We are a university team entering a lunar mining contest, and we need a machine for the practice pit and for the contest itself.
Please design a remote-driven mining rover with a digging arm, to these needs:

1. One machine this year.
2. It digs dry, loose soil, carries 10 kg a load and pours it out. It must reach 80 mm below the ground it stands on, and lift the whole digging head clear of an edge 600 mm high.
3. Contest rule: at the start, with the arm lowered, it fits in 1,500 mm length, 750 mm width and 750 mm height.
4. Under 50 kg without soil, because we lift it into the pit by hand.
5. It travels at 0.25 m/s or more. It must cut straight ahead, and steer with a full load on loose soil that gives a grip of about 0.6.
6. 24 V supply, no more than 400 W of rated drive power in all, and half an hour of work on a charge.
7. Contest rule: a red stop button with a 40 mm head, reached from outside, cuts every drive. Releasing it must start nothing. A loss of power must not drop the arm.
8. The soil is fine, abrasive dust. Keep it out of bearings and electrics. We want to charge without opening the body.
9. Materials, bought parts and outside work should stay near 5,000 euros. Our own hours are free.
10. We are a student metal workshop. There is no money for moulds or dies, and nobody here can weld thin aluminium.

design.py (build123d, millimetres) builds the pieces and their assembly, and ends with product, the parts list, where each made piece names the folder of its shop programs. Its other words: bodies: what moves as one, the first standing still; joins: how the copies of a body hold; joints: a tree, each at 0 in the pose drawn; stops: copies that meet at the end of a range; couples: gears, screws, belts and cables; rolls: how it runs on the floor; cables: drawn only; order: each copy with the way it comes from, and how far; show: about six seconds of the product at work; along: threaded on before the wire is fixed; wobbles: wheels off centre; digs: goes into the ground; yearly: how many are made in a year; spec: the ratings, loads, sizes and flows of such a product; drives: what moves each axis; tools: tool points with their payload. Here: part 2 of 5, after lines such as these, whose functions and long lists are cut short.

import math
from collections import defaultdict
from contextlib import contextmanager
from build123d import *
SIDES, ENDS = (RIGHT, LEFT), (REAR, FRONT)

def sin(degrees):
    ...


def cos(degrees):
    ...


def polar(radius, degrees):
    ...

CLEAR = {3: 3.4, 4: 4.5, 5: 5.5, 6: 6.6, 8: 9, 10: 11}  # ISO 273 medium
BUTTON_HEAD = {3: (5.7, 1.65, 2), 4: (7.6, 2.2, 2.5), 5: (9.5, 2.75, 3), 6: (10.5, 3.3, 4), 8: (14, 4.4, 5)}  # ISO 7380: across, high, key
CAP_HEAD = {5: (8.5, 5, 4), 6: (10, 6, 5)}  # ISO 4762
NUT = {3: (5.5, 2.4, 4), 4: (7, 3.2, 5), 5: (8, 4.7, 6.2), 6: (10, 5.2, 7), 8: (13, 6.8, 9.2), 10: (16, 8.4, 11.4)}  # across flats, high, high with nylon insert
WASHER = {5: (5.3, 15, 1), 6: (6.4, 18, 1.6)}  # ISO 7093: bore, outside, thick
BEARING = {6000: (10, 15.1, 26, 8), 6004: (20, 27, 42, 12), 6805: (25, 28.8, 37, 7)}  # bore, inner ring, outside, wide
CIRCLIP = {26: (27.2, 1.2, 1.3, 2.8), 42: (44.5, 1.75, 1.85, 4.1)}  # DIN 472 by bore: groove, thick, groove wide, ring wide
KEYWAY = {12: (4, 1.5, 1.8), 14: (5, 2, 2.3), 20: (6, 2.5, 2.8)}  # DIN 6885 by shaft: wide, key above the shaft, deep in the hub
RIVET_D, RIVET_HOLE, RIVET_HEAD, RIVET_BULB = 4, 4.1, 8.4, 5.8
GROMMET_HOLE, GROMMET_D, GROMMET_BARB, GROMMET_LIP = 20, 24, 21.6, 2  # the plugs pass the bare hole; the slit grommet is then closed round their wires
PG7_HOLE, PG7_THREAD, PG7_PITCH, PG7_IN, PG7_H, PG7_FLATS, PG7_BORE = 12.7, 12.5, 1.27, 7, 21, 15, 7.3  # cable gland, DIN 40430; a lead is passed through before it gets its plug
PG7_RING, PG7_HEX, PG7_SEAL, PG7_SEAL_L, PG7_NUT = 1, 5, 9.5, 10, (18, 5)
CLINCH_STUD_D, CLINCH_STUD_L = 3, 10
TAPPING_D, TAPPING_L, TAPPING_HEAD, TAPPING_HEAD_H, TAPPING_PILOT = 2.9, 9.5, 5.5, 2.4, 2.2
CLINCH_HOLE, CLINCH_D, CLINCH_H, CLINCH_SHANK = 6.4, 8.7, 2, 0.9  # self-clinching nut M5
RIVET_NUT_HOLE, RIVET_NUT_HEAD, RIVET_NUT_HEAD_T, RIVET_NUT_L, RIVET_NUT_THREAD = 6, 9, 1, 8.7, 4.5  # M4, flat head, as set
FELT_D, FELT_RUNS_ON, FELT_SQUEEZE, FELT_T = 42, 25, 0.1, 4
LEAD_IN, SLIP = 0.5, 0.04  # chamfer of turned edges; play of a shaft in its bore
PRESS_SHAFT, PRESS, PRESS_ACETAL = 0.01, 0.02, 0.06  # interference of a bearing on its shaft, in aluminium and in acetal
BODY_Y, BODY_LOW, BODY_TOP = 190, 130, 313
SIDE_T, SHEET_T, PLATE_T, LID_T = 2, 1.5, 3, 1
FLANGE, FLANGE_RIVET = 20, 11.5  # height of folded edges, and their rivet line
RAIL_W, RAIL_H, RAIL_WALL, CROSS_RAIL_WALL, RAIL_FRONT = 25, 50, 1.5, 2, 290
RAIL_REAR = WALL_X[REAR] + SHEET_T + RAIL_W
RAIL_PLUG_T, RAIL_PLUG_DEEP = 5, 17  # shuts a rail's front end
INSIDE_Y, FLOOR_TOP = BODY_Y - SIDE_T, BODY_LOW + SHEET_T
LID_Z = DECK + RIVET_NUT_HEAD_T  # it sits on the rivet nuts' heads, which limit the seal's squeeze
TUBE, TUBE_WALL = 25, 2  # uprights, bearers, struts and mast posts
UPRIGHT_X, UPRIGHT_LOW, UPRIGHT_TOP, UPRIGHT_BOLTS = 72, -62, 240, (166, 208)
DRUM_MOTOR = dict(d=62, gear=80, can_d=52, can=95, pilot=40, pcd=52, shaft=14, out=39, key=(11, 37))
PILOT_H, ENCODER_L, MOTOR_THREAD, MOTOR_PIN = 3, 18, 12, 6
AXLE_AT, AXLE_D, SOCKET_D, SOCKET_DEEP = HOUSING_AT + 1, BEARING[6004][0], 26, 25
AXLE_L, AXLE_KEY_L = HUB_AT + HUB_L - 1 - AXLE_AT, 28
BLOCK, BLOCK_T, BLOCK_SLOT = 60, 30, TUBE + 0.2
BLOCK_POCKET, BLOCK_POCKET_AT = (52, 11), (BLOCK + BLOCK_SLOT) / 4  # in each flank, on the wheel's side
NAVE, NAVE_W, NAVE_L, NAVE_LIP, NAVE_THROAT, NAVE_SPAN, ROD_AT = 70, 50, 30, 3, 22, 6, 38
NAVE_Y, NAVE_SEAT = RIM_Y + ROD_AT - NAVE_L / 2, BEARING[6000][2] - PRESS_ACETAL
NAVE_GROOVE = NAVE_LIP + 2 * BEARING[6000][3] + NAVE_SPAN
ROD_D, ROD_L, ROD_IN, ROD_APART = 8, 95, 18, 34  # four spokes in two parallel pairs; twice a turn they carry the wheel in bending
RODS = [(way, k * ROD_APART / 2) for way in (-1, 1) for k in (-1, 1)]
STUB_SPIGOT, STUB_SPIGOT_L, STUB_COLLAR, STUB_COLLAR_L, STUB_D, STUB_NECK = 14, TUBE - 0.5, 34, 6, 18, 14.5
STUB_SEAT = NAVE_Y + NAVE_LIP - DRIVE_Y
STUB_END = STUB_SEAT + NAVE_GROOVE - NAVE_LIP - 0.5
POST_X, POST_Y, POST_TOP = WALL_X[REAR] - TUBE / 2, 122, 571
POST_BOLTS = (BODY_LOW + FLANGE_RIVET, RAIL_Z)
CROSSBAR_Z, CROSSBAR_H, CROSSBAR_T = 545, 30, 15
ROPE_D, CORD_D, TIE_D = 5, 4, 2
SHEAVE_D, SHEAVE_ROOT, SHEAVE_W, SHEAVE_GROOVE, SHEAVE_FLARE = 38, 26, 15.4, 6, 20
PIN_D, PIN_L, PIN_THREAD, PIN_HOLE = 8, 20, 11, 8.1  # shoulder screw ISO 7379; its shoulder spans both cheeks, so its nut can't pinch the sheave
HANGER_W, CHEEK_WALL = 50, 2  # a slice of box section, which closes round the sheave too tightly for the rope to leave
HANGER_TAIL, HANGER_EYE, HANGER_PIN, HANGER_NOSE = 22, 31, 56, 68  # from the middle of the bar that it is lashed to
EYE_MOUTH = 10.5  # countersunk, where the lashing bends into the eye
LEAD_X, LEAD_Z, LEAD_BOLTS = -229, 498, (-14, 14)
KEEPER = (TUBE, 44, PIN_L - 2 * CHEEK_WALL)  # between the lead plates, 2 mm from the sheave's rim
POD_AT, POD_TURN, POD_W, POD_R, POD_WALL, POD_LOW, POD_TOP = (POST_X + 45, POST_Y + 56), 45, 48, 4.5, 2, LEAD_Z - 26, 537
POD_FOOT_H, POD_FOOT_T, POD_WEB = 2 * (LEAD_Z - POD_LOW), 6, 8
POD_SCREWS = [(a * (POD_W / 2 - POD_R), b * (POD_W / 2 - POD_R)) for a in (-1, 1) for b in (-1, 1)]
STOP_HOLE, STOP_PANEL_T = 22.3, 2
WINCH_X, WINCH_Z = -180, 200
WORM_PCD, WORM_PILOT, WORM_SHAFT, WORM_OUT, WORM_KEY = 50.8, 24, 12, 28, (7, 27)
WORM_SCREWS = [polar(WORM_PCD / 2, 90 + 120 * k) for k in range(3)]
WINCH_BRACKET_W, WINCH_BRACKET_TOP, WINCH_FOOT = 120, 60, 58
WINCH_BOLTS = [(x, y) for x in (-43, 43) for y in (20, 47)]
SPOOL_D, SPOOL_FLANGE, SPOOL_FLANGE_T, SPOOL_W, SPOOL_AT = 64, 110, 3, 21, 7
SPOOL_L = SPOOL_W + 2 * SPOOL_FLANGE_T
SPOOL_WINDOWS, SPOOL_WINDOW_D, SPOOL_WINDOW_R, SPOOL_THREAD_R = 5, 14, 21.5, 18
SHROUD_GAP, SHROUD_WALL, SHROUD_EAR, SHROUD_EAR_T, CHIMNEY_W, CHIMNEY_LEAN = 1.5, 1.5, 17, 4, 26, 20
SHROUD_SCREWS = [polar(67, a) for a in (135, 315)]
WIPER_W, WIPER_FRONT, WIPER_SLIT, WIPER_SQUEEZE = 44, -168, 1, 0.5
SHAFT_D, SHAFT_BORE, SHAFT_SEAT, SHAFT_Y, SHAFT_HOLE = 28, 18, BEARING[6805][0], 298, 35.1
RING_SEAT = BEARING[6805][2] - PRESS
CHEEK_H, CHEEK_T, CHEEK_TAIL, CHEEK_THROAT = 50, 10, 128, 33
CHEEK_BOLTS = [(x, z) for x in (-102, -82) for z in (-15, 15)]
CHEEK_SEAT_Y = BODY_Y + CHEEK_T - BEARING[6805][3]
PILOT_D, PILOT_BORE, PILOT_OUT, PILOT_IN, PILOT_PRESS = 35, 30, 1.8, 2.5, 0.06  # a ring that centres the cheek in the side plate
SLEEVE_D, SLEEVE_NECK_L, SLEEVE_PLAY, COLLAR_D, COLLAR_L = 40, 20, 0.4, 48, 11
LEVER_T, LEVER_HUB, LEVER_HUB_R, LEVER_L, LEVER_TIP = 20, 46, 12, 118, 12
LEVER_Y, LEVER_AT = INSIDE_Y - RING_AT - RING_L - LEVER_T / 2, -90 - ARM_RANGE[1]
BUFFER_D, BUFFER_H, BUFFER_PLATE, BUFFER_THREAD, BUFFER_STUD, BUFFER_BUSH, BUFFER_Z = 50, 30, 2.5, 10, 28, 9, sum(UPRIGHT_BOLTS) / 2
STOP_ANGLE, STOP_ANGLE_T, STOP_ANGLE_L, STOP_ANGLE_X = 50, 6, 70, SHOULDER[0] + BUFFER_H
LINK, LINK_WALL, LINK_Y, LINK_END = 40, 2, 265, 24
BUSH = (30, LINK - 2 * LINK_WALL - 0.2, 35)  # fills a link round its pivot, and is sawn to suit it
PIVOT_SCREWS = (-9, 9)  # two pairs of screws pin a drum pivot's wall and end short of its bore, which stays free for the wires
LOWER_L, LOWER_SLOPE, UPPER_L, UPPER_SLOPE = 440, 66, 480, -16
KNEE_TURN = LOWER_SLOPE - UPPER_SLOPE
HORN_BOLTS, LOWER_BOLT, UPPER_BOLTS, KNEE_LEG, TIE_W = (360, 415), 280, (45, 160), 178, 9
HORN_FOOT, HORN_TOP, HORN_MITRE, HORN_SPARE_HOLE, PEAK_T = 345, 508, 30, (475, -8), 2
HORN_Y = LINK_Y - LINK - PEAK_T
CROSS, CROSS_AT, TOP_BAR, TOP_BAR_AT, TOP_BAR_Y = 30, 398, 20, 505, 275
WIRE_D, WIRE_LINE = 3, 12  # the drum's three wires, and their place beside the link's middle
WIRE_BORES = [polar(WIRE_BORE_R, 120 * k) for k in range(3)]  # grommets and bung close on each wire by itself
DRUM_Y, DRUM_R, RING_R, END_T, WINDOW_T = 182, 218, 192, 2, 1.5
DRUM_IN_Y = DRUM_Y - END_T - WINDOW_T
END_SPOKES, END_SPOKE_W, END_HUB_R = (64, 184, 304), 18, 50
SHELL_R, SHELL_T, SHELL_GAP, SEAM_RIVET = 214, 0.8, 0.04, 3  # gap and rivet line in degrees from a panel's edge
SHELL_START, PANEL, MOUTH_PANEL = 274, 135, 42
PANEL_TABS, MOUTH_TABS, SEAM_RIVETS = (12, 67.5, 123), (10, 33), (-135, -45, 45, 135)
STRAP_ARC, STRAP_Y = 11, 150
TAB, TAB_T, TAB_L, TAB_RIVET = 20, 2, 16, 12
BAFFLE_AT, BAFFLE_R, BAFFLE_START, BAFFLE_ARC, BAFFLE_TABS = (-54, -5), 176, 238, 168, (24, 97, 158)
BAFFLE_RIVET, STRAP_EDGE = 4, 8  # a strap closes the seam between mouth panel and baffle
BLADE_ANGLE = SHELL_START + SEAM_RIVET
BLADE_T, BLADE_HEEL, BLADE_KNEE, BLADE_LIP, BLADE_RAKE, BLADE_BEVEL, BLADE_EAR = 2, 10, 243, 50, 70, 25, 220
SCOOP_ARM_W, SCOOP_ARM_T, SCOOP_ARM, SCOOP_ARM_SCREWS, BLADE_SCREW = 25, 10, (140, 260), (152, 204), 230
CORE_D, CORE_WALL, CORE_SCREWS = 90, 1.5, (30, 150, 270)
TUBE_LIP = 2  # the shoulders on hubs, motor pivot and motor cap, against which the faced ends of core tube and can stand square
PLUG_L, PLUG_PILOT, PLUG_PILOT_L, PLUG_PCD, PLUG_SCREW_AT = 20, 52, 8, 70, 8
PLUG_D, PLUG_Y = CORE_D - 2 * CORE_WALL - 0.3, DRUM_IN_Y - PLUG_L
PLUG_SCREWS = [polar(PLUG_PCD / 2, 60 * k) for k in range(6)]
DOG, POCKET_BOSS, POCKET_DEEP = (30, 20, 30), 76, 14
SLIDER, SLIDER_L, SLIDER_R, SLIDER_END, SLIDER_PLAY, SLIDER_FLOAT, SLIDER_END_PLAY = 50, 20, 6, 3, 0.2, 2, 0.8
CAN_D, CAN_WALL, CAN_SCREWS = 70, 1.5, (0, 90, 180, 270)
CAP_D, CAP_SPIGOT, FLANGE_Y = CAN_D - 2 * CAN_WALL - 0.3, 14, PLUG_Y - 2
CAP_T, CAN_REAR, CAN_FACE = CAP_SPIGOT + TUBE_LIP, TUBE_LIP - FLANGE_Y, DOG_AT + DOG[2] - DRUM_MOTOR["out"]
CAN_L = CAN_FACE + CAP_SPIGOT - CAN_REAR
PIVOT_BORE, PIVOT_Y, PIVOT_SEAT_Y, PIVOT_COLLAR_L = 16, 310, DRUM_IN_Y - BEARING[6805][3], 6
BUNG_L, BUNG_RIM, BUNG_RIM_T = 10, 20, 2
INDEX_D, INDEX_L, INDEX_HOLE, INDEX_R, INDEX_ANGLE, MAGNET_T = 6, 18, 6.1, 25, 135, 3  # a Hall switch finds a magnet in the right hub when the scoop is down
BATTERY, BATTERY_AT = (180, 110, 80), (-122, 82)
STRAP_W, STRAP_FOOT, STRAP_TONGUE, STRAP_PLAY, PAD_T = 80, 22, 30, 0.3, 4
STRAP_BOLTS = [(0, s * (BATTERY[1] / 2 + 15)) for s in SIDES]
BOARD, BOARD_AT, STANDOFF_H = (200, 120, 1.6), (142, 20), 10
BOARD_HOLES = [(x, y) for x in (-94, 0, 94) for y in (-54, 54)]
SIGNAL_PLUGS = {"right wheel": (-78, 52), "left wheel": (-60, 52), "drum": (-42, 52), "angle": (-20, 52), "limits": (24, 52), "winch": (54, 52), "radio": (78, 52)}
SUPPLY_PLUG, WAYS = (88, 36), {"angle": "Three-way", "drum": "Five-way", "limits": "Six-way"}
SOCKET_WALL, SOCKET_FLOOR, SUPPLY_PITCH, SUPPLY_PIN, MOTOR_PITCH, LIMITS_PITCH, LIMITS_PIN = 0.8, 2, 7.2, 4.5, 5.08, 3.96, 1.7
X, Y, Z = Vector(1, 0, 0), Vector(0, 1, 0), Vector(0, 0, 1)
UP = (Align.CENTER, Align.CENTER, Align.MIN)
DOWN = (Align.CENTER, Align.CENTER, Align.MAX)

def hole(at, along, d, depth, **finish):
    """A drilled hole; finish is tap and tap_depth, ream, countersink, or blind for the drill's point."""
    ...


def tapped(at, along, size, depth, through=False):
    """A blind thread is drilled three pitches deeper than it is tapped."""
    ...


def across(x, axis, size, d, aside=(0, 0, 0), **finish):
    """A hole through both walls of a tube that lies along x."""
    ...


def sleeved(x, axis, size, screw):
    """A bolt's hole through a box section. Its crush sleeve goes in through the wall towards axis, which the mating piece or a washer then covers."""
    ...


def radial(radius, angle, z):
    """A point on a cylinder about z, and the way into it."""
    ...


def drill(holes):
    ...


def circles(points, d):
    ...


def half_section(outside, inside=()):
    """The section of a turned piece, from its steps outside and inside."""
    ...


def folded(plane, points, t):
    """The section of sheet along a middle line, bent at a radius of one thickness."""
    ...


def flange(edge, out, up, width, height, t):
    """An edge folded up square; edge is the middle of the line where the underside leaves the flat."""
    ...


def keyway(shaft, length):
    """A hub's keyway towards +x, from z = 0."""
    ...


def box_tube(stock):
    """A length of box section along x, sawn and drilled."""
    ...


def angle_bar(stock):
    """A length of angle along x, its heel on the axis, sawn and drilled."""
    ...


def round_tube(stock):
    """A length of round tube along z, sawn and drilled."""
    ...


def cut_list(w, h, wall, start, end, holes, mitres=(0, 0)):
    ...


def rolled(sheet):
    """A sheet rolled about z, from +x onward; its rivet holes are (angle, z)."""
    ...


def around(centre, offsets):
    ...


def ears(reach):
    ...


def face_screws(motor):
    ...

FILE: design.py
def make_axle_block():
    with BuildPart() as block:
        Box(BLOCK, BLOCK, BLOCK_T, align=DOWN)
        Box(BLOCK, BLOCK_SLOT, TUBE, align=DOWN, mode=Mode.SUBTRACT)
        Cylinder(CLEAR[8] / 2, BLOCK_T, align=DOWN, mode=Mode.SUBTRACT)
        with BuildSketch():
            with Locations(*ears(BLOCK_POCKET_AT)):
                SlotOverall(*BLOCK_POCKET)
        extrude(amount=-TUBE, mode=Mode.SUBTRACT)
    return block.part


STUB = [(STUB_SPIGOT - 0.1, -STUB_SPIGOT_L, 0), (STUB_COLLAR, 0, STUB_COLLAR_L), (STUB_D, STUB_COLLAR_L, STUB_SEAT - 6),
        (STUB_NECK, STUB_SEAT - 6, STUB_SEAT), (BEARING[6000][0] - SLIP / 2, STUB_SEAT, STUB_END)]
STUB_THREADS = [tapped((0, 0, STUB_END), -Z, 5, 13), tapped((0, 0, -STUB_SPIGOT_L), Z, 8, 18)]
NAVE_SPACER = ([(STUB_NECK, 0, NAVE_SPAN)], [(BEARING[6000][0] + 0.2, 0, NAVE_SPAN)])
NAVE_HOLES = [tapped((way * NAVE / 2, aside, NAVE_L / 2), -X * way, ROD_D, ROD_IN + 2) for way, aside in RODS]


def make_stub_axle():
    with BuildPart() as stub:
        revolve(half_section(STUB), Axis.Z)
        drill(STUB_THREADS)
    return stub.part


def make_nave_spacer():
    with BuildPart() as spacer:
        revolve(half_section(*NAVE_SPACER), Axis.Z)
    return spacer.part


def make_nave():
    groove, _, wide, _ = CIRCLIP[26]
    with BuildPart() as nave:
        Box(NAVE, NAVE_W, NAVE_L, align=UP)
        Cylinder(NAVE_THROAT / 2, NAVE_L, align=UP, mode=Mode.SUBTRACT)
        with Locations((0, 0, NAVE_LIP)):
            Cylinder(NAVE_SEAT / 2, NAVE_L, align=UP, mode=Mode.SUBTRACT)
        chamfer(nave.edges().filter_by(GeomType.CIRCLE).sort_by(Axis.Z)[-1], LEAD_IN)
        with Locations((0, 0, NAVE_GROOVE)):
            Cylinder(groove / 2, wide, align=UP, mode=Mode.SUBTRACT)
        drill(NAVE_HOLES)
    return nave.part


# ---------------------------------------------------------------- mast, tackle and winch

POST = cut_list(TUBE, TUBE, TUBE_WALL, BODY_LOW, POST_TOP, [
    *[sleeved(z, Y, TUBE, 5) for z in POST_BOLTS], sleeved(CROSSBAR_Z, -Y, TUBE, 5), *[sleeved(LEAD_Z + z, Z, TUBE, 5) for z in LEAD_BOLTS]])
CROSSBAR = cut_list(CROSSBAR_T, CROSSBAR_H, TUBE_WALL, -POST_Y - TUBE / 2, POST_Y + TUBE / 2, [sleeved(s * POST_Y, -Y, CROSSBAR_T, 5) for s in SIDES])
SHEAVE_HANGER = cut_list(HANGER_W, PIN_L, CHEEK_WALL, HANGER_TAIL, HANGER_NOSE, [
    across(HANGER_PIN, Z, PIN_L, PIN_HOLE), *[hole((HANGER_EYE, 0, k * PIN_L / 2), -Z * k, PIN_HOLE, CHEEK_WALL, countersink=EYE_MOUTH) for k in (-1, 1)]])
KEEPER_HOLES = [hole((0, z, 0), Z, CLEAR[5], KEEPER[2]) for z in LEAD_BOLTS]


def make_post():
    return box_tube(POST)


def make_stop_pod():
    """Its floor stands on z = 0; a web from two of its corner posts takes a blow on the button to the foot that lies on the post's outer face."""
    x, y, high = POST_X + TUBE / 2 - POD_AT[0], POST_Y + TUBE / 2 - POD_AT[1], POD_TOP - POD_LOW
    case = Rot(0, 0, POD_TURN)
    web = [tuple((case * Pos(POD_WALL / 2 - POD_W / 2, k * (POD_W / 2 - POD_R))).position)[:2] for k in (-1, 1)]
    corners = [case * Pos(*p) for p in POD_SCREWS]
    with BuildPart() as pod:
        with BuildSketch():
            Polygon((x - TUBE, y), (x + POD_WEB / 2, y), *web, (x - POD_WEB / 2, y + POD_FOOT_T), (x - TUBE, y + POD_FOOT_T), align=None)
        extrude(amount=POD_FOOT_H)
        with BuildSketch():
            RectangleRounded(POD_W, POD_W, POD_R, rotation=POD_TURN)
        extrude(amount=high)
        with BuildSketch(Plane.XY.offset(POD_WALL)):
            Rectangle(POD_W - 2 * POD_WALL, POD_W - 2 * POD_WALL, rotation=POD_TURN)
            circles(corners, 2 * POD_R)
        extrude(amount=high, mode=Mode.SUBTRACT)
        drill([hole(corner.position + Z * high, -Z, TAPPING_PILOT, TAPPING_L) for corner in corners])
        drill([hole((0, 0, 0), Z, PG7_HOLE, POD_WALL), *[hole((x - TUBE / 2, y, POD_FOOT_H / 2 + z), Y, CLEAR[5], POD_FOOT_T) for z in LEAD_BOLTS]])
    return pod.part


def make_stop_panel():
    with BuildPart() as panel:
        with BuildSketch():
            RectangleRounded(POD_W, POD_W, POD_R)
            circles([(0, 0)], STOP_HOLE)
            circles(POD_SCREWS, CLEAR[3])
        extrude(amount=STOP_PANEL_T)
    return panel.part


def make_crossbar():
    return box_tube(CROSSBAR)


def make_sheave_hanger():
    return box_tube(SHEAVE_HANGER)


def make_lead_plate():
    reach = LEAD_X - POST_X
    with BuildPart() as plate:
        with BuildSketch() as outline:
            Polygon((-TUBE / 2, -TUBE), (TUBE / 2, -TUBE), (reach + 11, -9), (reach + 11, 9), (TUBE / 2, TUBE), (-TUBE / 2, TUBE), align=None)
            fillet(outline.vertices(), 5)
            circles([(0, z) for z in LEAD_BOLTS], CLEAR[5])
            circles([(reach, 0)], PIN_HOLE)
        extrude(amount=CHEEK_WALL)
    return plate.part


def make_rope_keeper():
    with BuildPart() as keeper:
        Box(*KEEPER, align=UP)
        drill(KEEPER_HOLES)
    return keeper.part


SHEAVE = ([(SHEAVE_D, 0, SHEAVE_W)], [(PIN_D + 0.1, 0, SHEAVE_W)])


def make_sheave():
    with BuildPart() as sheave:
        revolve(half_section(*SHEAVE), Axis.Z)
        with BuildSketch(Plane.XZ):
            with Locations(((SHEAVE_ROOT + SHEAVE_GROOVE) / 2, SHEAVE_W / 2)):
                Circle(SHEAVE_GROOVE / 2)
                foot = Vector(polar(SHEAVE_GROOVE / 2, 90 + SHEAVE_FLARE))
                mouth = foot + Vector(polar(SHEAVE_GROOVE, SHEAVE_FLARE))
                Polygon((foot.X, -foot.Y), (mouth.X, -mouth.Y), (mouth.X, mouth.Y), (foot.X, foot.Y), align=None)
        revolve(axis=Axis.Z, mode=Mode.SUBTRACT)
    return sheave.part


def make_winch_bracket():
    """The gearbox sits on z = 0, its shaft on the origin; the foot points to the spool."""
    foot = FLOOR_TOP - WINCH_Z
    with BuildPart() as bracket:
        with BuildSketch() as outline:
            with Locations((0, foot + 2 * PLATE_T)):
                Rectangle(WINCH_BRACKET_W, WINCH_BRACKET_TOP - foot - 2 * PLATE_T, align=(Align.CENTER, Align.MIN))
            fillet(outline.vertices().group_by(Axis.Y)[-1], 12)
            circles([(0, 0)], WORM_PILOT + 0.3)
            circles(WORM_SCREWS, CLEAR[6])
            circles(SHROUD_SCREWS, CLINCH_HOLE)
        extrude(amount=PLATE_T)
        flange((0, foot + 2 * PLATE_T, 0), -Y, Z, WINCH_BRACKET_W, WINCH_FOOT, PLATE_T)
        drill([hole((x, foot, z), Y, CLINCH_HOLE, PLATE_T) for x, z in WINCH_BOLTS])
    return bracket.part


SPOOL = ([(SPOOL_FLANGE, 0, SPOOL_L)], [(WORM_SHAFT + SLIP, 0, SPOOL_L)])
ROPE_ANCHOR = SPOOL_FLANGE_T + ROPE_D / 2 + 1
SPOOL_HOLES = [*[hole((*polar(SPOOL_WINDOW_R, 360 / SPOOL_WINDOWS * k), 0), Z, SPOOL_WINDOW_D, SPOOL_L) for k in range(SPOOL_WINDOWS)],
               hole(*radial(SPOOL_D / 2, 0, ROPE_ANCHOR), ROPE_D + 1, 6),  # the rope is knotted in the first window
               hole(*radial(SPOOL_D / 2, 180, SPOOL_L / 2), CLEAR[5], SPOOL_D / 2 - SPOOL_THREAD_R, blind=True),
               tapped(*radial(SPOOL_THREAD_R, 180, SPOOL_L / 2), 5, SPOOL_THREAD_R - WORM_SHAFT / 2 + 1, True)]


def make_spool():
    with BuildPart() as spool:
        revolve(half_section(*SPOOL), Axis.Z)
        with BuildSketch(Plane.XZ):
            with Locations((SPOOL_D / 2, SPOOL_FLANGE_T)):
                Rectangle(SPOOL_FLANGE, SPOOL_W, align=Align.MIN)
        revolve(axis=Axis.Z, mode=Mode.SUBTRACT)
        keyway(WORM_SHAFT, SPOOL_L)
        drill(SPOOL_HOLES)
    return spool.part


def make_spool_shroud():
    """Stands on the winch's bracket. It keeps slack turns between the flanges, and shuts the rope's grit off from the electrics: its chimney and a shelf press on the wiper all round the slit."""
    radius, deep, top = SPOOL_FLANGE / 2 + SHROUD_GAP, SPOOL_AT - PLATE_T + SPOOL_L + SHROUD_GAP, LID_Z - FELT_T + WIPER_SQUEEZE - WINCH_Z
    chimney = Rot(0, 0, CHIMNEY_LEAN) * Pos(radius - CHIMNEY_W / 2, 0)
    with BuildPart() as shroud:
        with BuildSketch():
            Circle(radius + SHROUD_WALL)
            with Locations(chimney):
                Rectangle(CHIMNEY_W + 2 * SHROUD_WALL, 2 * top, align=(Align.CENTER, Align.MIN))
            with Locations((RAIL_REAR + 0.2 - WINCH_X, top)):
                Rectangle(CHIMNEY_W, 2 * SHROUD_WALL, align=(Align.MIN, Align.MAX))
        extrude(amount=deep + SHROUD_WALL)
        with BuildSketch():
            SlotCenterPoint((0, 0), SHROUD_SCREWS[0], SHROUD_EAR)
            circles(SHROUD_SCREWS, CLEAR[5])
        extrude(amount=SHROUD_EAR_T)
        Cylinder(radius, deep, align=UP, mode=Mode.SUBTRACT)
        with Locations(chimney * Pos(0, 0, SHROUD_WALL)):
            Box(CHIMNEY_W, 2 * top, deep - SHROUD_WALL, align=(Align.CENTER, Align.MIN, Align.MIN), mode=Mode.SUBTRACT)
        split(bisect_by=Plane.XZ.offset(-top))
    return shroud.part


# ---------------------------------------------------------------- shoulder and arm

CHEEK_HOLES = [hole((*p, CHEEK_T), -Z, CLEAR[5], CHEEK_T) for p in CHEEK_BOLTS]


def make_shoulder_cheek():
    with BuildPart() as cheek:
        with BuildSketch():
            Circle(CHEEK_H / 2)
            Rectangle(CHEEK_TAIL, CHEEK_H, align=(Align.MAX, Align.CENTER))
            Circle(CHEEK_THROAT / 2, mode=Mode.SUBTRACT)
        extrude(amount=CHEEK_T)
        drill(CHEEK_HOLES)
        with Locations((0, 0, CHEEK_SEAT_Y - BODY_Y)):
            Cylinder(RING_SEAT / 2, CHEEK_T, align=UP, mode=Mode.SUBTRACT)
        chamfer(cheek.edges().filter_by(GeomType.CIRCLE).group_by(Axis.Z)[-1].filter_by(lambda e: abs(e.radius - RING_SEAT / 2) < 0.01), 0.3)
    return cheek.part


PILOT_RING = ([(PILOT_D, -PILOT_OUT, 0), (CHEEK_THROAT + PILOT_PRESS, 0, PILOT_IN)], [(PILOT_BORE, -PILOT_OUT, PILOT_IN)])


def make_pilot_ring():
    with BuildPart() as ring:
        revolve(half_section(*PILOT_RING), Axis.Z)
    return ring.part


SHAFT_END = [(SHAFT_SEAT + PRESS_SHAFT, CHEEK_SEAT_Y, BODY_Y + CHEEK_T + 1), (SHAFT_SEAT - SLIP, BODY_Y + CHEEK_T + 1, SHAFT_Y)]
SHOULDER_SHAFT = ([*[(d, -b, -a) for d, a, b in SHAFT_END[::-1]], (SHAFT_D, -CHEEK_SEAT_Y, CHEEK_SEAT_Y), *SHAFT_END], [(SHAFT_BORE, -SHAFT_Y, SHAFT_Y)])
SHAFT_HOLES = [hole((0, SHAFT_SEAT / 2, s * LINK_Y), -Y, 8.1, SHAFT_SEAT) for s in SIDES]
SHAFT_HOLES += [hole(*radial(SHAFT_D / 2, LEVER_AT - LOWER_SLOPE + 90, s * LEVER_Y), 8.1, SHAFT_D) for s in SIDES]
SLEEVE_L = LINK_Y - LINK / 2 - BODY_Y - CHEEK_T - SLEEVE_PLAY
SLEEVE = ([(SHAFT_D + 0.5, 0, SLEEVE_NECK_L), (SLEEVE_D, SLEEVE_NECK_L, SLEEVE_L)], [(SHAFT_SEAT + 0.2, 0, SLEEVE_L)])
COLLAR = ([(COLLAR_D, 0, COLLAR_L)], [(SHAFT_SEAT + SLIP, 0, COLLAR_L)])
COLLAR_HOLES = [tapped(*radial(COLLAR_D / 2, 180, COLLAR_L / 2), 5, (COLLAR_D - SHAFT_SEAT) / 2 + 1, True)]


def make_shoulder_shaft():
    with BuildPart() as shaft:
        revolve(half_section(*SHOULDER_SHAFT), Axis.Z)
        drill(SHAFT_HOLES)
    return shaft.part


def make_sleeve():
    with BuildPart() as sleeve:
        revolve(half_section(*SLEEVE), Axis.Z)
    return sleeve.part


def make_collar():
    with BuildPart() as collar:
        revolve(half_section(*COLLAR), Axis.Z)
        drill(COLLAR_HOLES)
    return collar.part


LEVER_HOLES = [hole((0, LEVER_HUB / 2, LEVER_T / 2), -Y, 8.1, LEVER_HUB)]
STOP_BRACKET = cut_list(STOP_ANGLE, STOP_ANGLE, STOP_ANGLE_T, -STOP_ANGLE_L / 2, STOP_ANGLE_L / 2, [
    *[hole((z - BUFFER_Z, 0, UPRIGHT_X - STOP_ANGLE_X), Y, CLEAR[6], STOP_ANGLE_T) for z in UPRIGHT_BOLTS], hole((0, INSIDE_Y - LEVER_Y, 0), Z, CLEAR[BUFFER_THREAD], STOP_ANGLE_T)])


def make_stop_lever(drilled=True):
    """The face that meets the buffer lies along x."""
    with BuildPart() as lever:
        with BuildSketch() as outline:
            Polygon((0, 0), (0, -LEVER_HUB / 2), (LEVER_HUB / 2, -LEVER_HUB / 2), (LEVER_L, -LEVER_TIP), (LEVER_L, 0), align=None)
            RectangleRounded(LEVER_HUB, LEVER_HUB, LEVER_HUB_R)
            fillet(outline.vertices().filter_by(lambda v: v.X > 1 and -LEVER_TIP - 1 < v.Y < 1), 4)
            Circle(SHAFT_D / 2 + 0.15, mode=Mode.SUBTRACT)
        extrude(amount=LEVER_T)
        drill(LEVER_HOLES if drilled else [])
    return lever.part


def make_stop_bracket():
    return angle_bar(STOP_BRACKET)


def pivot_bore(x, through):
    return across(x, Z, through, SHAFT_SEAT - 0.3, ream=SHAFT_SEAT)


LOWER_LINK = cut_list(LINK, LINK, LINK_WALL, -LINK_END, LOWER_L, [
    across(0, Y, LINK, 8.1), pivot_bore(0, LINK), *[sleeved(x, Z, LINK, 6) for x in (LOWER_BOLT, *HORN_BOLTS)]], (0, KNEE_TURN / 2))
UPPER_LINK = cut_list(LINK, LINK, LINK_WALL, 0, UPPER_L + LINK_END, [
    *[across(UPPER_L, Y, LINK, CLEAR[6], Z * z) for z in PIVOT_SCREWS], pivot_bore(UPPER_L, LINK), *[sleeved(x, Z, LINK, 6) for x in UPPER_BOLTS]], (-KNEE_TURN / 2, 0))
HORN = cut_list(LINK, LINK, LINK_WALL, HORN_FOOT, HORN_TOP, [
    *[sleeved(x, Z, LINK, 6) for x in HORN_BOLTS], sleeved(CROSS_AT, -Y, LINK, 6),
    hole((TOP_BAR_AT, -LINK / 2, 0), Y, CLEAR[6], LINK_WALL), across(HORN_SPARE_HOLE[0], Z, LINK, CLEAR[6], Y * HORN_SPARE_HOLE[1])], (0, -HORN_MITRE))
CROSS_MEMBER = cut_list(CROSS, CROSS, LINK_WALL, 1 - HORN_Y - LINK / 2, HORN_Y + LINK / 2 - 1, [sleeved(s * HORN_Y, -Z, CROSS, 6) for s in SIDES])
TOP_BAR_TUBE = cut_list(TOP_BAR, TOP_BAR, LINK_WALL, -TOP_BAR_Y, TOP_BAR_Y, [sleeved(s * HORN_Y, -Z, TOP_BAR, 6) for s in SIDES])
LINK_BUSH_HOLES = [pivot_bore(0, BUSH[2]), across(0, Y, BUSH[1], 8.1)]
PIVOT_BUSH_HOLES = [pivot_bore(0, BUSH[2]), *[tapped((0, k * BUSH[1] / 2, z), -Y * k, 6, 6, True) for k in (-1, 1) for z in PIVOT_SCREWS]]


def make_bush(holes):
    """Square, so that it can enter its link only with the holes in line."""
    with BuildPart() as bush:
        Box(*BUSH)
        drill(holes)
    return bush.part


def make_link_bush():
    return make_bush(LINK_BUSH_HOLES)


def make_pivot_bush():
    return make_bush(PIVOT_BUSH_HOLES)


def make_lower_link():
    return box_tube(LOWER_LINK)


def make_upper_link():
    return box_tube(UPPER_LINK)


def make_horn():
    return box_tube(HORN)


def make_cross_member():
    return box_tube(CROSS_MEMBER)


def make_top_bar():
    return box_tube(TOP_BAR_TUBE)


def on_lower(along, outward=0):
    """A point of the knee's plates, whose origin is the knee and whose x runs up the lower link."""
    return along - LOWER_L, outward


def on_upper(along, outward=0):
    return along * cos(KNEE_TURN) + outward * sin(KNEE_TURN), outward * cos(KNEE_TURN) - along * sin(KNEE_TURN)


KNEE_BOLTS = [on_lower(x) for x in (LOWER_BOLT, *HORN_BOLTS)] + [on_upper(x) for x in UPPER_BOLTS]
MITRE = LINK / 2 * math.tan(math.radians(KNEE_TURN / 2))


def knee_outline():
    half, foot = LINK / 2, LOWER_L - KNEE_LEG
    return [on_lower(foot, -half), on_lower(foot, half), (MITRE, half), on_upper(KNEE_LEG, half), on_upper(KNEE_LEG, -half)]


def make_knee_plate():
    """Joins the links outside; its tie and web brace the knee."""
    corner = Vector(-MITRE, -LINK / 2)
    ends = [Vector(*p) for p in knee_outline()[::4]]
    middle = (ends[0] + ends[1]) / 2
    up = (corner - middle).normalized()
    with BuildPart() as plate:
        with BuildSketch() as outline:
            Polygon(*knee_outline()[::-1], align=None)
            Polygon(*[tuple(corner + (p - corner) * (1 - TIE_W / (corner - middle).length))[:2] for p in (corner, *ends)], align=None, mode=Mode.SUBTRACT)
            with Locations(Plane(middle + up * (TIE_W / 2), x_dir=up, z_dir=Z)):
                Rectangle((corner - middle).length, TIE_W, align=(Align.MIN, Align.CENTER))
            fillet(outline.vertices(), 4)
            circles(KNEE_BOLTS, CLEAR[6])
        extrude(amount=PLATE_T)
    return plate.part


def make_peak_plate():
    with BuildPart() as plate:
        with BuildSketch() as outline:
            Polygon(*[*knee_outline(), (-MITRE, -LINK / 2)][::-1], align=None)
            fillet(outline.vertices(), 4)
            circles(KNEE_BOLTS, CLEAR[6])
        extrude(amount=PEAK_T)
    return plate.part


# ---------------------------------------------------------------- drum; its z runs to the right

def tab_heel(radius):
    """How far from the axis a flat tab stands, that touches the inside of a rolled sheet with its edges."""
    return math.sqrt((radius - SHELL_T) ** 2 - (TAB_L / 2) ** 2)


PANEL_STARTS = (SHELL_START, SHELL_START + PANEL)
MOUTH_START = SHELL_START + 2 * PANEL
SHELL_TABS = [a + b for a in PANEL_STARTS for b in PANEL_TABS] + [MOUTH_START + b for b in MOUTH_TABS]
SHELL_TAB_SCREWS = [polar(tab_heel(SHELL_R) - TAB_RIVET, a) for a in SHELL_TABS]
BAFFLE_TAB_SCREWS = around(BAFFLE_AT, [polar(tab_heel(BAFFLE_R) - TAB_RIVET, BAFFLE_START + a) for a in BAFFLE_TABS])
TAB_Y = DRUM_IN_Y - TAB_RIVET


def sheet_plan(radius, start, end, half, tabs, seams):
    return dict(radius=radius, start=start, end=end, half=half, holes=[(a, s * TAB_Y) for a in tabs for s in SIDES] + [(a, z) for a in seams for z in SEAM_RIVETS])


SHELL_PANEL = sheet_plan(SHELL_R, SHELL_GAP, PANEL - SHELL_GAP, DRUM_IN_Y - 0.2, PANEL_TABS, (SEAM_RIVET, PANEL - SEAM_RIVET))
MOUTH_SHEET = sheet_plan(SHELL_R, SHELL_GAP, MOUTH_PANEL, DRUM_IN_Y - 0.2, MOUTH_TABS, (SEAM_RIVET, MOUTH_PANEL - SEAM_RIVET))
SEAM_STRAP = sheet_plan(SHELL_R - SHELL_T, -STRAP_ARC / 2, STRAP_ARC / 2, STRAP_Y, (), (-SEAM_RIVET, SEAM_RIVET))
BAFFLE = sheet_plan(BAFFLE_R, 0, BAFFLE_ARC, DRUM_IN_Y - 0.2, BAFFLE_TABS, (BAFFLE_RIVET,))
DRUM_TAB = cut_list(TAB, TAB, TAB_T, -TAB_L / 2, TAB_L / 2, [hole((0, TAB_RIVET, 0), Z, CLINCH_HOLE, TAB_T), hole((0, 0, TAB_RIVET), Y, RIVET_HOLE, TAB_T)])


def make_shell_panel():
    return rolled(SHELL_PANEL)


def make_mouth_panel():
    return rolled(MOUTH_SHEET)


def make_seam_strap():
    return rolled(SEAM_STRAP)


def make_baffle():
    return rolled(BAFFLE)

# The baffle strap's two flat legs, each touching its sheet along the rivets: a place on that line, with z outward and y round the drum
STRAP_LEGS = [Plane((*around(at, [polar(radius, a)])[0], 0), x_dir=-Z, z_dir=(*polar(1, a), 0)) for at, radius, a in (
    ((0, 0), SHELL_R, MOUTH_START + MOUTH_PANEL - SEAM_RIVET), (BAFFLE_AT, BAFFLE_R, BAFFLE_START + BAFFLE_RIVET))]


def make_baffle_strap():
    first, second = [Axis(leg.from_local_coords((0, 0, SHELL_T / 2)), leg.y_dir) for leg in STRAP_LEGS]
    line = [first.position - first.direction * STRAP_EDGE, first.intersect(second), second.position + second.direction * STRAP_EDGE]
    with BuildPart() as strap:
        extrude(folded(Plane.XY, line, SHELL_T), amount=BAFFLE["half"], both=True)
        drill([hole(leg.from_local_coords((z, 0, 0)), leg.z_dir, RIVET_HOLE, 2 * SHELL_T) for leg in STRAP_LEGS for z in SEAM_RIVETS])
    return strap.part


def make_drum_tab():
    return angle_bar(DRUM_TAB)


def end_holes():
    Circle(PLUG_PILOT / 2 + 0.15, mode=Mode.SUBTRACT)
    circles(PLUG_SCREWS + SHELL_TAB_SCREWS + [polar(r, BLADE_ANGLE) for r in SCOOP_ARM_SCREWS], CLEAR[5])


def make_end_frame():
    with BuildPart() as frame:
        with BuildSketch() as outline:
            Circle(DRUM_R)
            Circle(RING_R, mode=Mode.SUBTRACT)
            Circle(END_HUB_R)
            for angle in END_SPOKES:
                with Locations(Rot(0, 0, angle)):
                    Rectangle(RING_R + 5, END_SPOKE_W, align=(Align.MIN, Align.CENTER))
            with Locations(Rot(0, 0, BLADE_ANGLE) * Pos(SCOOP_ARM[0], 0)):  # seat of the scoop arm
                Rectangle(RING_R + 5 - SCOOP_ARM[0], SCOOP_ARM_W, align=(Align.MIN, Align.CENTER))
            fillet(outline.vertices().filter_by(lambda v: abs(v.Y) > 0.01), 4)
            end_holes()
        extrude(amount=END_T)
    return frame.part


def make_end_window():
    with BuildPart() as window:
        with BuildSketch():
            Circle(DRUM_R)
            end_holes()
            circles(BAFFLE_TAB_SCREWS, CLEAR[5])
        extrude(amount=WINDOW_T)
    return window.part


# The blade's own origin is its cutting edge, with the lip flat along +y. In the drum, x is outward at the blade's rivets.
BLADE_WEB = -(SCOOP_ARM_W + BLADE_T) / 2
BLADE_LINE = [(SHELL_R + BLADE_T / 2, BLADE_HEEL), (SHELL_R + BLADE_T / 2, BLADE_WEB), (BLADE_KNEE, BLADE_WEB),
              (BLADE_KNEE + BLADE_LIP * cos(BLADE_RAKE), BLADE_WEB - BLADE_LIP * sin(BLADE_RAKE))]
BLADE_SEAT = Location(Plane((*BLADE_LINE[-1], 0), x_dir=Z, z_dir=(-sin(BLADE_RAKE), -cos(BLADE_RAKE), 0))) * Pos(0, 0, -BLADE_T / 2)
BLADE_Y, BLADE_LAND = DRUM_Y + SCOOP_ARM_T, 0.5


def make_blade(bevel=True):
    drum = Plane(BLADE_SEAT.inverse())
    with BuildPart() as blade:
        extrude(folded(drum, BLADE_LINE, BLADE_T), amount=BLADE_Y, both=True)
        with Locations(*[drum.location * Pos(0, 0, s * (DRUM_IN_Y - 1 + BLADE_Y)) for s in SIDES]):  # clears the drum's ends
            Box(2 * BLADE_EAR, 2 * BLADE_EAR, 2 * BLADE_Y, mode=Mode.SUBTRACT)
        drill([hole(drum.from_local_coords((SHELL_R, 0, z)), drum.x_dir, RIVET_HOLE, BLADE_T + 1) for z in SEAM_RIVETS])
        drill([hole(drum.from_local_coords((BLADE_SCREW, -SCOOP_ARM_W / 2, s * (DRUM_Y + SCOOP_ARM_T / 2))), -drum.y_dir, CLEAR[4], BLADE_T + 1) for s in SIDES])
        if bevel:
            back = 1 if blade.part.center().Y > 0 else -1
            with BuildSketch(Plane.YZ):
                Polygon((0, BLADE_LAND), (back * (BLADE_T - BLADE_LAND) / math.tan(math.radians(BLADE_BEVEL)), BLADE_T), (0, BLADE_T), align=None)
            extrude(amount=BLADE_Y, both=True, mode=Mode.SUBTRACT)
    return blade.part


SCOOP_ARM_HOLES = [*[tapped((r, 0, SCOOP_ARM_T / 2), -Z, 5, SCOOP_ARM_T, True) for r in SCOOP_ARM_SCREWS], tapped((BLADE_SCREW, -SCOOP_ARM_W / 2, 0), Y, 4, 13)]


def make_scoop_arm():
    with BuildPart() as arm:
        with Locations((sum(SCOOP_ARM) / 2, 0, 0)):
            Box(SCOOP_ARM[1] - SCOOP_ARM[0], SCOOP_ARM_W, SCOOP_ARM_T)
        drill(SCOOP_ARM_HOLES)
    return arm.part


CORE_TUBE = cut_list(CORE_D, CORE_D, CORE_WALL, TUBE_LIP - DRUM_IN_Y, DRUM_IN_Y - TUBE_LIP, [
    hole(*radial(CORE_D / 2, a, s * (PLUG_Y + PLUG_SCREW_AT)), CLEAR[5], CORE_WALL + 1) for s in SIDES for a in CORE_SCREWS])
CAN_SCREW_Z = (CAP_SPIGOT / 2, CAN_L - CAP_SPIGOT / 2)
MOTOR_CAN = cut_list(CAN_D, CAN_D, CAN_WALL, 0, CAN_L, [hole(*radial(CAN_D / 2, a, z), CLEAR[5], CAN_WALL + 1) for z in CAN_SCREW_Z for a in CAN_SCREWS])
PLUG_TOP = PLUG_L + PLUG_PILOT_L
INDEX_AT, MAGNET_AT = polar(INDEX_R, INDEX_ANGLE), polar(INDEX_R, INDEX_ANGLE + UPPER_SLOPE)
DRUM_HUB = ([(PLUG_D, 0, PLUG_L - TUBE_LIP), (CORE_D, PLUG_L - TUBE_LIP, PLUG_L), (PLUG_PILOT, PLUG_L, PLUG_TOP)],
            [(RING_SEAT, 0, PLUG_L), (CHEEK_THROAT, PLUG_L, PLUG_TOP - FELT_T - 1), (FELT_D, PLUG_TOP - FELT_T - 1, PLUG_TOP)])
DRIVE_HUB = ([(POCKET_BOSS, -POCKET_DEEP, 0), *DRUM_HUB[0]], [(FELT_D, -POCKET_DEEP, 0), *DRUM_HUB[1]])
DRIVE_HUB_HOLES = [*[tapped((*p, PLUG_L), -Z, 5, 12) for p in PLUG_SCREWS], *[tapped(*radial(PLUG_D / 2, a, PLUG_SCREW_AT), 5, 12) for a in CORE_SCREWS]]
DRUM_HUB_HOLES = [*DRIVE_HUB_HOLES, hole((*MAGNET_AT, 0), Z, INDEX_HOLE, MAGNET_T, blind=True)]
HUB_POCKET = (SLIDER + 2 * SLIDER_PLAY, SLIDER + 2 * SLIDER_FLOAT)


def pivot_steps(start):
    """A drum pivot from its collar outward; z is the distance from the middle plane."""
    return [(SHAFT_D, start, PIVOT_SEAT_Y), (SHAFT_SEAT + PRESS_SHAFT, PIVOT_SEAT_Y, DRUM_Y + SCOOP_ARM_T), (SHAFT_SEAT - SLIP, DRUM_Y + SCOOP_ARM_T, PIVOT_Y)]


IDLE_PIVOT = (pivot_steps(PIVOT_SEAT_Y - PIVOT_COLLAR_L), [])
IDLE_PIVOT_BORE = hole((0, 0, PIVOT_Y), -Z, PIVOT_BORE, PIVOT_Y - DRUM_Y - SCOOP_ARM_T, blind=True)  # blind, to keep dust out of the core
MOTOR_PIVOT = ([(CAP_D, FLANGE_Y - CAP_T, -CAN_REAR), (CAN_D, -CAN_REAR, FLANGE_Y), *pivot_steps(FLANGE_Y)], [(PIVOT_BORE, FLANGE_Y - CAP_T, PIVOT_Y)])
IDLE_PIVOT_HOLES = [hole((0, SHAFT_SEAT / 2, LINK_Y + z), -Y, 6.1, SHAFT_SEAT) for z in PIVOT_SCREWS]
MOTOR_PIVOT_HOLES = [*IDLE_PIVOT_HOLES, *[tapped(*radial(CAP_D / 2, a, -CAN_REAR - CAP_SPIGOT / 2), 5, 12) for a in CAN_SCREWS],
                     hole((*INDEX_AT, FLANGE_Y - CAP_T), Z, INDEX_HOLE, CAP_T)]
MOTOR_CAP = ([(CAP_D, 0, CAP_SPIGOT), (CAN_D, CAP_SPIGOT, CAP_T)], [(DRUM_MOTOR["pilot"] + SLIP, 0, CAP_T)])
MOTOR_CAP_HOLES = [*[hole((*p, 0), Z, CLEAR[5], CAP_T) for p in face_screws(DRUM_MOTOR)],
                   *[tapped(*radial(CAP_D / 2, a, CAP_SPIGOT / 2), 5, (CAP_D - DRUM_MOTOR["pilot"]) / 2 + 1, True) for a in CAN_SCREWS]]
DOG_HOLES = [hole((0, 0, 0), Z, DRUM_MOTOR["shaft"] - 0.2, DOG[2], ream=DRUM_MOTOR["shaft"] + SLIP), tapped((DOG[0] / 2, 0, DOG[2] / 2), -X, 5, 6, True)]


def make_core_tube():
    return round_tube(CORE_TUBE)


def make_motor_can():
    return round_tube(MOTOR_CAN)


def make_drum_hub():
    with BuildPart() as hub:
        revolve(half_section(*DRUM_HUB), Axis.Z)
        drill(DRUM_HUB_HOLES)
    return hub.part


def make_drive_hub():
    """The left hub. The coupling's slider lies in its pocket, and finds it by the chamfers of both."""
    with BuildPart() as hub:
        revolve(half_section(*DRIVE_HUB), Axis.Z)
        with BuildSketch():
            RectangleRounded(*HUB_POCKET, SLIDER_R)
        extrude(amount=-POCKET_DEEP, mode=Mode.SUBTRACT)
        chamfer(hub.faces().sort_by(Axis.Z)[0].inner_wires()[0].edges(), 2 * LEAD_IN)
        drill(DRIVE_HUB_HOLES)
    return hub.part


def make_idle_pivot():
    with BuildPart() as pivot:
        revolve(half_section(*IDLE_PIVOT), Axis.Z)
        drill([IDLE_PIVOT_BORE, *IDLE_PIVOT_HOLES])
    return pivot.part


def make_motor_pivot():
    with BuildPart() as pivot:
        revolve(half_section(*MOTOR_PIVOT), Axis.Z)
        drill(MOTOR_PIVOT_HOLES)
    return pivot.part


def make_motor_cap():
    with BuildPart() as cap:
        revolve(half_section(*MOTOR_CAP), Axis.Z)
        drill(MOTOR_CAP_HOLES)
    return cap.part


def make_drive_dog():
    with BuildPart() as dog:
        Box(*DOG, align=UP)
        drill(DOG_HOLES)
        keyway(DRUM_MOTOR["shaft"], DOG[2])
    return dog.part


def make_drive_slider():
    """It slides on the dog along x and in the hub along y; its floor floats between the dog's end and the pocket's bottom."""
    with BuildPart() as slider:
        with BuildSketch():
            RectangleRounded(SLIDER, SLIDER, SLIDER_R)
        extrude(amount=SLIDER_L)
        chamfer(slider.edges().group_by(Axis.Z)[-1], 2 * LEAD_IN)
        Box(DOG[0] + 2 * SLIDER_FLOAT, DOG[1] + 2 * SLIDER_PLAY, SLIDER_L - SLIDER_END, align=UP, mode=Mode.SUBTRACT)
        chamfer(slider.faces().sort_by(Axis.Z)[0].inner_wires()[0].edges(), LEAD_IN)
    return slider.part


# ---------------------------------------------------------------- battery holder and board

def make_battery_strap():
    """Its pad presses the battery down; a tongue at each end keeps it from sliding."""
    reach, half, low, top = BATTERY[0] / 2 + STRAP_PLAY - SHEET_T, (BATTERY[1] + SHEET_T) / 2 + STRAP_PLAY, SHEET_T / 2, BATTERY[2] + PAD_T - 1 + SHEET_T / 2
    line = [(-half - STRAP_FOOT, low), (-half, low), (-half, top), (half, top), (half, low), (half + STRAP_FOOT, low)]
    with BuildPart() as strap:
        extrude(folded(Plane.YZ, line, SHEET_T), amount=STRAP_W / 2, both=True)
        with Locations((0, 0, top)):
            Box(2 * reach, STRAP_TONGUE, SHEET_T)
        for e in ENDS:
            flange((e * reach, 0, top + SHEET_T / 2), X * e, -Z, STRAP_TONGUE, FLANGE, SHEET_T)
        drill([hole((*p, 0), Z, CLINCH_HOLE, SHEET_T + 1) for p in STRAP_BOLTS])
    return strap.part


def make_battery_pad():
    with BuildPart() as pad:
        with BuildSketch():
            RectangleRounded(STRAP_W - 10, BATTERY[1] - 20, 5)
        extrude(amount=PAD_T)
    return pad.part


def make_controller_board():
    with BuildPart() as board:
        with BuildSketch():
            Rectangle(*BOARD[:2])
            circles(BOARD_HOLES, 3.2)
            circles(around(SUPPLY_PLUG, [(k * SUPPLY_PITCH / 2, 0) for k in (-1, 1)]), SUPPLY_PIN)
            with Locations(SIGNAL_PLUGS["limits"]), GridLocations(LIMITS_PITCH, 0, 6, 1):
                Circle(LIMITS_PIN / 2, mode=Mode.SUBTRACT)
        extrude(amount=BOARD[2])
    return board.part


# ---------------------------------------------------------------- bought parts

def shank(d, length):
    """A thread from z = 0 down, at its major diameter."""
    tip = 0.12 * d
    return [(d / 2, 0), (d / 2, tip - length), (d / 2 - tip, -length), (0, -length)]


def key_socket(top, key, deep):
    with BuildSketch(Plane.XY.offset(top)) as socket:
        RegularPolygon(key / 2, 6, major_radius=False)
    extrude(socket.sketch, amount=-deep, mode=Mode.SUBTRACT)


def make_button_screw(d, length):
    head, high, key = BUTTON_HEAD[d]
    with BuildPart() as screw:
        with BuildSketch(Plane.XZ):
            with BuildLine():
                Polyline((head / 2, 0.15 * high), (head / 2, 0), *shank(d, length), (0, high), (0.65 * key, high))
                ThreePointArc((0.65 * key, high), (0.38 * head, 0.68 * high), (head / 2, 0.15 * high))
            make_face()
        revolve(axis=Axis.Z)
        key_socket(high, key, 0.6 * high)
    return screw.part


def make_cap_screw(d, length):
    head, high, key = CAP_HEAD[d]
    with BuildPart() as screw:
        with BuildSketch(Plane.XZ):
            Polygon((0, high), (head / 2 - 0.08 * d, high), (head / 2, 0.92 * high), (head / 2, 0), *shank(d, length), align=None)
        revolve(axis=Axis.Z)
        key_socket(high, key, 0.55 * high)
    return screw.part


def make_rod(d, length, key=0):
    """Threaded rod, or with a key a set screw."""
    with BuildPart() as rod:
        with BuildSketch(Plane.XZ):
            Polygon((0, 0), *shank(d, length), align=None)
        revolve(axis=Axis.Z)
        if key:
            key_socket(0, key, 0.6 * d)
    return rod.part


def make_tapping_screw():
    with BuildPart() as screw:
        with BuildSketch(Plane.XZ) as section:
            Polygon((0, TAPPING_HEAD_H), (TAPPING_HEAD / 2, TAPPING_HEAD_H), (TAPPING_HEAD / 2, 0), (TAPPING_D / 2, 0), (TAPPING_D / 2, 0.8 * TAPPING_D - TAPPING_L),
                    (0.1 * TAPPING_D, -TAPPING_L), (0, -TAPPING_L), align=None)
            fillet(section.vertices().group_by(Axis.Y)[-1].sort_by(Axis.X)[-1], 1)
        revolve(axis=Axis.Z)
        with Locations(*[Pos(0, 0, TAPPING_HEAD_H) * Rot(0, 0, a) for a in (0, 90)]):
            Box(TAPPING_D, 0.7, 1.4, align=DOWN, mode=Mode.SUBTRACT)
    return screw.part


def make_clinch_stud():
    with BuildPart() as stud:
        Cylinder(CLINCH_STUD_D / 2, CLINCH_STUD_L, align=UP)
        chamfer(stud.edges().sort_by(Axis.Z)[-1], 0.12 * CLINCH_STUD_D)
    return stud.part


def make_clinch_nut():
    with BuildPart() as nut:
        Cylinder(CLINCH_D / 2, CLINCH_H, align=UP)
        Cylinder(CLINCH_HOLE / 2, CLINCH_SHANK, align=DOWN)
        Cylinder(2.5, 4 * CLINCH_H, mode=Mode.SUBTRACT)
    return nut.part


def make_rivet_nut(wall):
    """As set, its neck folded to a collar behind the rail's wall."""
    body, collar, neck, thread_at = RIVET_NUT_HOLE / 2, 0.675 * RIVET_NUT_HOLE, 2.35, RIVET_NUT_THREAD - RIVET_NUT_L
    with BuildPart() as nut:
        with BuildSketch(Plane.XZ):
            Polygon((neck, RIVET_NUT_HEAD_T), (RIVET_NUT_HEAD / 2, RIVET_NUT_HEAD_T), (RIVET_NUT_HEAD / 2, 0), (body, 0), (body, -wall), (collar, -wall),
                    (collar, -wall - 1.2), (body, -wall - 1.2), (body, -RIVET_NUT_L), (2, -RIVET_NUT_L), (2, thread_at), (neck, thread_at), align=None)
        revolve(axis=Axis.Z)
    return nut.part


def make_nut(d, nylon=True):
    flats, high, overall = NUT[d]
    with BuildPart() as nut:
        with BuildSketch():
            RegularPolygon(flats / 2, 6, major_radius=False)
        extrude(amount=high)
        if nylon:
            Cylinder(0.47 * flats, overall, align=UP)
        Cylinder(d / 2, overall, align=UP, mode=Mode.SUBTRACT)
    return nut.part


def make_washer(d):
    bore, outside, thick = WASHER[d]
    with BuildPart() as washer:
        Cylinder(outside / 2, thick, align=UP)
        Cylinder(bore / 2, thick, align=UP, mode=Mode.SUBTRACT)
    return washer.part


def make_rivet(grip):
    """A blind rivet as set, with the stump of its mandrel."""
    r = RIVET_D / 2
    with BuildPart() as rivet:
        with BuildSketch(Plane.XZ):
            Polygon((0, 0.5), (1.2, 0.5), (1.2, 1.6), (2.8, 1.35), (RIVET_HEAD / 2, 0.6), (RIVET_HEAD / 2, 0), (r, 0), (r, -grip),
                    (RIVET_BULB / 2, -grip), (RIVET_BULB / 2, -grip - 2), (r, -grip - RIVET_D), (0, -grip - RIVET_D), align=None)
        revolve(axis=Axis.Z)
    return rivet.part


def make_inner_ring(number):
    bore, ring, _, wide = BEARING[number]
    with BuildPart() as inner:
        Cylinder(ring / 2, wide, align=UP)
        Cylinder(bore / 2, wide, align=UP, mode=Mode.SUBTRACT)
        chamfer(inner.edges().filter_by(GeomType.CIRCLE).group_by(SortBy.RADIUS)[0], 0.3)
    return inner.part


def make_outer_ring(number):
    _, ring, outside, wide = BEARING[number]
    with BuildPart() as outer:
        Cylinder(outside / 2, wide, align=UP)
        chamfer(outer.edges().filter_by(GeomType.CIRCLE), 0.3)
        Cylinder(ring / 2 + 0.05, wide, align=UP, mode=Mode.SUBTRACT)
    return outer.part


def make_circlip(bore):
    groove, thick, _, wide = CIRCLIP[bore]
    with BuildPart() as ring:
        with BuildSketch():
            Circle(groove / 2)
            with Locations((0, -0.2 * wide)):
                Circle(groove / 2 - 0.8 * wide, mode=Mode.SUBTRACT)
            Rectangle(0.25 * bore, groove, align=(Align.CENTER, Align.MAX), mode=Mode.SUBTRACT)
        extrude(amount=thick)
    return ring.part


def make_axle_key():
    with BuildPart() as key:
        with BuildSketch():
            SlotOverall(AXLE_KEY_L, KEYWAY[AXLE_D][0])
        extrude(amount=KEYWAY[AXLE_D][0])
    return key.part


def make_sheave_pin():
    with BuildPart() as screw:
        with BuildSketch(Plane.XZ):
            Polygon((0, PIN_L + 5.5), (6, PIN_L + 5.5), (6.5, PIN_L + 5), (6.5, PIN_L), (PIN_D / 2, PIN_L), (PIN_D / 2, 0), *shank(6, PIN_THREAD), align=None)
        revolve(axis=Axis.Z)
        key_socket(PIN_L + 5.5, 4, 3.3)
    return screw.part


def make_buffer_stud():
    with BuildPart() as stud:
        with BuildSketch(Plane.XZ):
            Polygon((0, BUFFER_PLATE), (BUFFER_D / 2, BUFFER_PLATE), (BUFFER_D / 2, 0), *shank(BUFFER_THREAD, BUFFER_STUD), align=None)
        revolve(axis=Axis.Z)
    return stud.part


def make_buffer_cap():
    """The plate that the lever meets, with a tapped bush that is buried in the rubber."""
    with BuildPart() as cap:
        with Locations((0, 0, BUFFER_H)):
            Cylinder(BUFFER_D / 2, BUFFER_PLATE, align=DOWN)
            Cylinder(0.78 * BUFFER_THREAD, BUFFER_BUSH + 1, align=DOWN)
            Cylinder(BUFFER_THREAD / 2, BUFFER_BUSH, align=DOWN, mode=Mode.SUBTRACT)
    return cap.part


def make_buffer():
    with BuildPart() as buffer:
        with Locations((0, 0, BUFFER_PLATE)):
            Cylinder(BUFFER_D / 2, BUFFER_H - 2 * BUFFER_PLATE, align=UP)
        with Locations((0, 0, BUFFER_H)):
            Cylinder(0.78 * BUFFER_THREAD, BUFFER_BUSH + 1, align=DOWN, mode=Mode.SUBTRACT)
    return buffer.part


def make_index(length):
    """The Hall switch or its magnet."""
    with BuildPart() as barrel:
        Cylinder(INDEX_D / 2, length, align=UP)
        chamfer(barrel.edges().filter_by(GeomType.CIRCLE), 0.15)
    return barrel.part


def make_grommet():
    """Pushed in from the front; a tapered lip catches behind the rail's wall."""
    neck, back = GROMMET_HOLE / 2, -RAIL_WALL - GROMMET_LIP
    with BuildPart() as grommet:
        with BuildSketch(Plane.XZ) as section:
            Polygon((0, GROMMET_LIP), (0, back), (neck - 0.5, back), (GROMMET_BARB / 2, -RAIL_WALL), (neck, -RAIL_WALL), (neck, 0),
                    (GROMMET_D / 2, 0), (GROMMET_D / 2, GROMMET_LIP), align=None)
            fillet(section.vertices().group_by(Axis.Y)[-1].sort_by(Axis.X)[-1], 0.4 * GROMMET_LIP)
        revolve(axis=Axis.Z)
        with Locations(*WIRE_BORES):
            Cylinder(WIRE_D / 2, GROMMET_HOLE, mode=Mode.SUBTRACT)
    return grommet.part


def make_pivot_bung():
    with BuildPart() as bung:
        Cylinder(BUNG_RIM / 2, BUNG_RIM_T, align=UP)
        Cylinder(PIVOT_BORE / 2 + 0.2, BUNG_L, align=DOWN)
        chamfer(bung.edges().sort_by(Axis.Z)[0], 1)
        with Locations(*WIRE_BORES):
            Cylinder(WIRE_D / 2, 3 * BUNG_L, mode=Mode.SUBTRACT)
    return bung.part


def make_cable_gland():
    """Body and dome nut as tightened, on a panel whose face is z = 0."""
    with BuildPart() as gland:
        with Locations((0, 0, PG7_RING)):
            Cylinder(0.48 * PG7_FLATS, PG7_H - PG7_RING, align=UP)
            fillet(gland.edges().sort_by(Axis.Z)[-1], 3)
            Cylinder(PG7_THREAD / 2, PG7_IN + PG7_RING, align=DOWN)
        for low, high in ((PG7_RING, PG7_HEX), (PG7_HEX + 1, 0.64 * PG7_H)):
            with BuildSketch(Plane.XY.offset(low)):
                RegularPolygon(PG7_FLATS / 2, 6, major_radius=False)
            extrude(amount=high - low)
        Cylinder(PG7_BORE / 2, 2 * PG7_H, mode=Mode.SUBTRACT)
        with Locations((0, 0, PG7_HEX)):
            Cylinder(PG7_SEAL / 2, PG7_SEAL_L, align=UP, mode=Mode.SUBTRACT)
    return gland.part


def make_gland_seal(lead):
    """As the dome nut closes it on its lead."""
    with BuildPart() as seal:
        with BuildSketch(Plane.XY.offset(PG7_HEX)):
            Circle(PG7_SEAL / 2)
            Circle(lead / 2, mode=Mode.SUBTRACT)
        extrude(amount=PG7_SEAL_L)
    return seal.part


def make_gland_ring():
    with BuildPart() as ring:
        with BuildSketch():
            Circle(PG7_FLATS / 2)
            Circle(PG7_THREAD / 2, mode=Mode.SUBTRACT)
        extrude(amount=PG7_RING)
    return ring.part


def make_gland_nut():
    with BuildPart() as nut:
        with BuildSketch():
            RegularPolygon(PG7_NUT[0] / 2, 6, major_radius=False)
            Circle(PG7_THREAD / 2, mode=Mode.SUBTRACT)
        extrude(amount=PG7_NUT[1])
    return nut.part


def make_rail_plug():
    """The rail's end lies on z = 0; four ribs grip its walls."""
    def section(z, inset, radius):
        with BuildSketch(Plane.XY.offset(z)) as outline:
            RectangleRounded(RAIL_H - 2 * inset, RAIL_W - 2 * inset, radius)
        return outline.sketch

    with BuildPart() as plug:
        extrude(section(0, 0, 2.5), amount=RAIL_PLUG_T)
        fillet(plug.edges().group_by(Axis.Z)[-1], 2)
        extrude(section(0, RAIL_WALL + 1.2, 1), amount=-RAIL_PLUG_DEEP)
        for k in range(1, 5):
            extrude(section(-3.7 * k, RAIL_WALL, 0.5), amount=0.9)
        extrude(section(0, RAIL_WALL + 2.8, 0.5), amount=-RAIL_PLUG_DEEP, mode=Mode.SUBTRACT)
    return plug.part


def make_standoff():
    with BuildPart() as standoff:
        with BuildSketch():
            RegularPolygon(2.75, 6, major_radius=False, rotation=30)
            Circle(1.5, mode=Mode.SUBTRACT)
        extrude(amount=STANDOFF_H)
    return standoff.part


def motor_tail(motor):
    return -motor["gear"] - motor["can"] - ENCODER_L
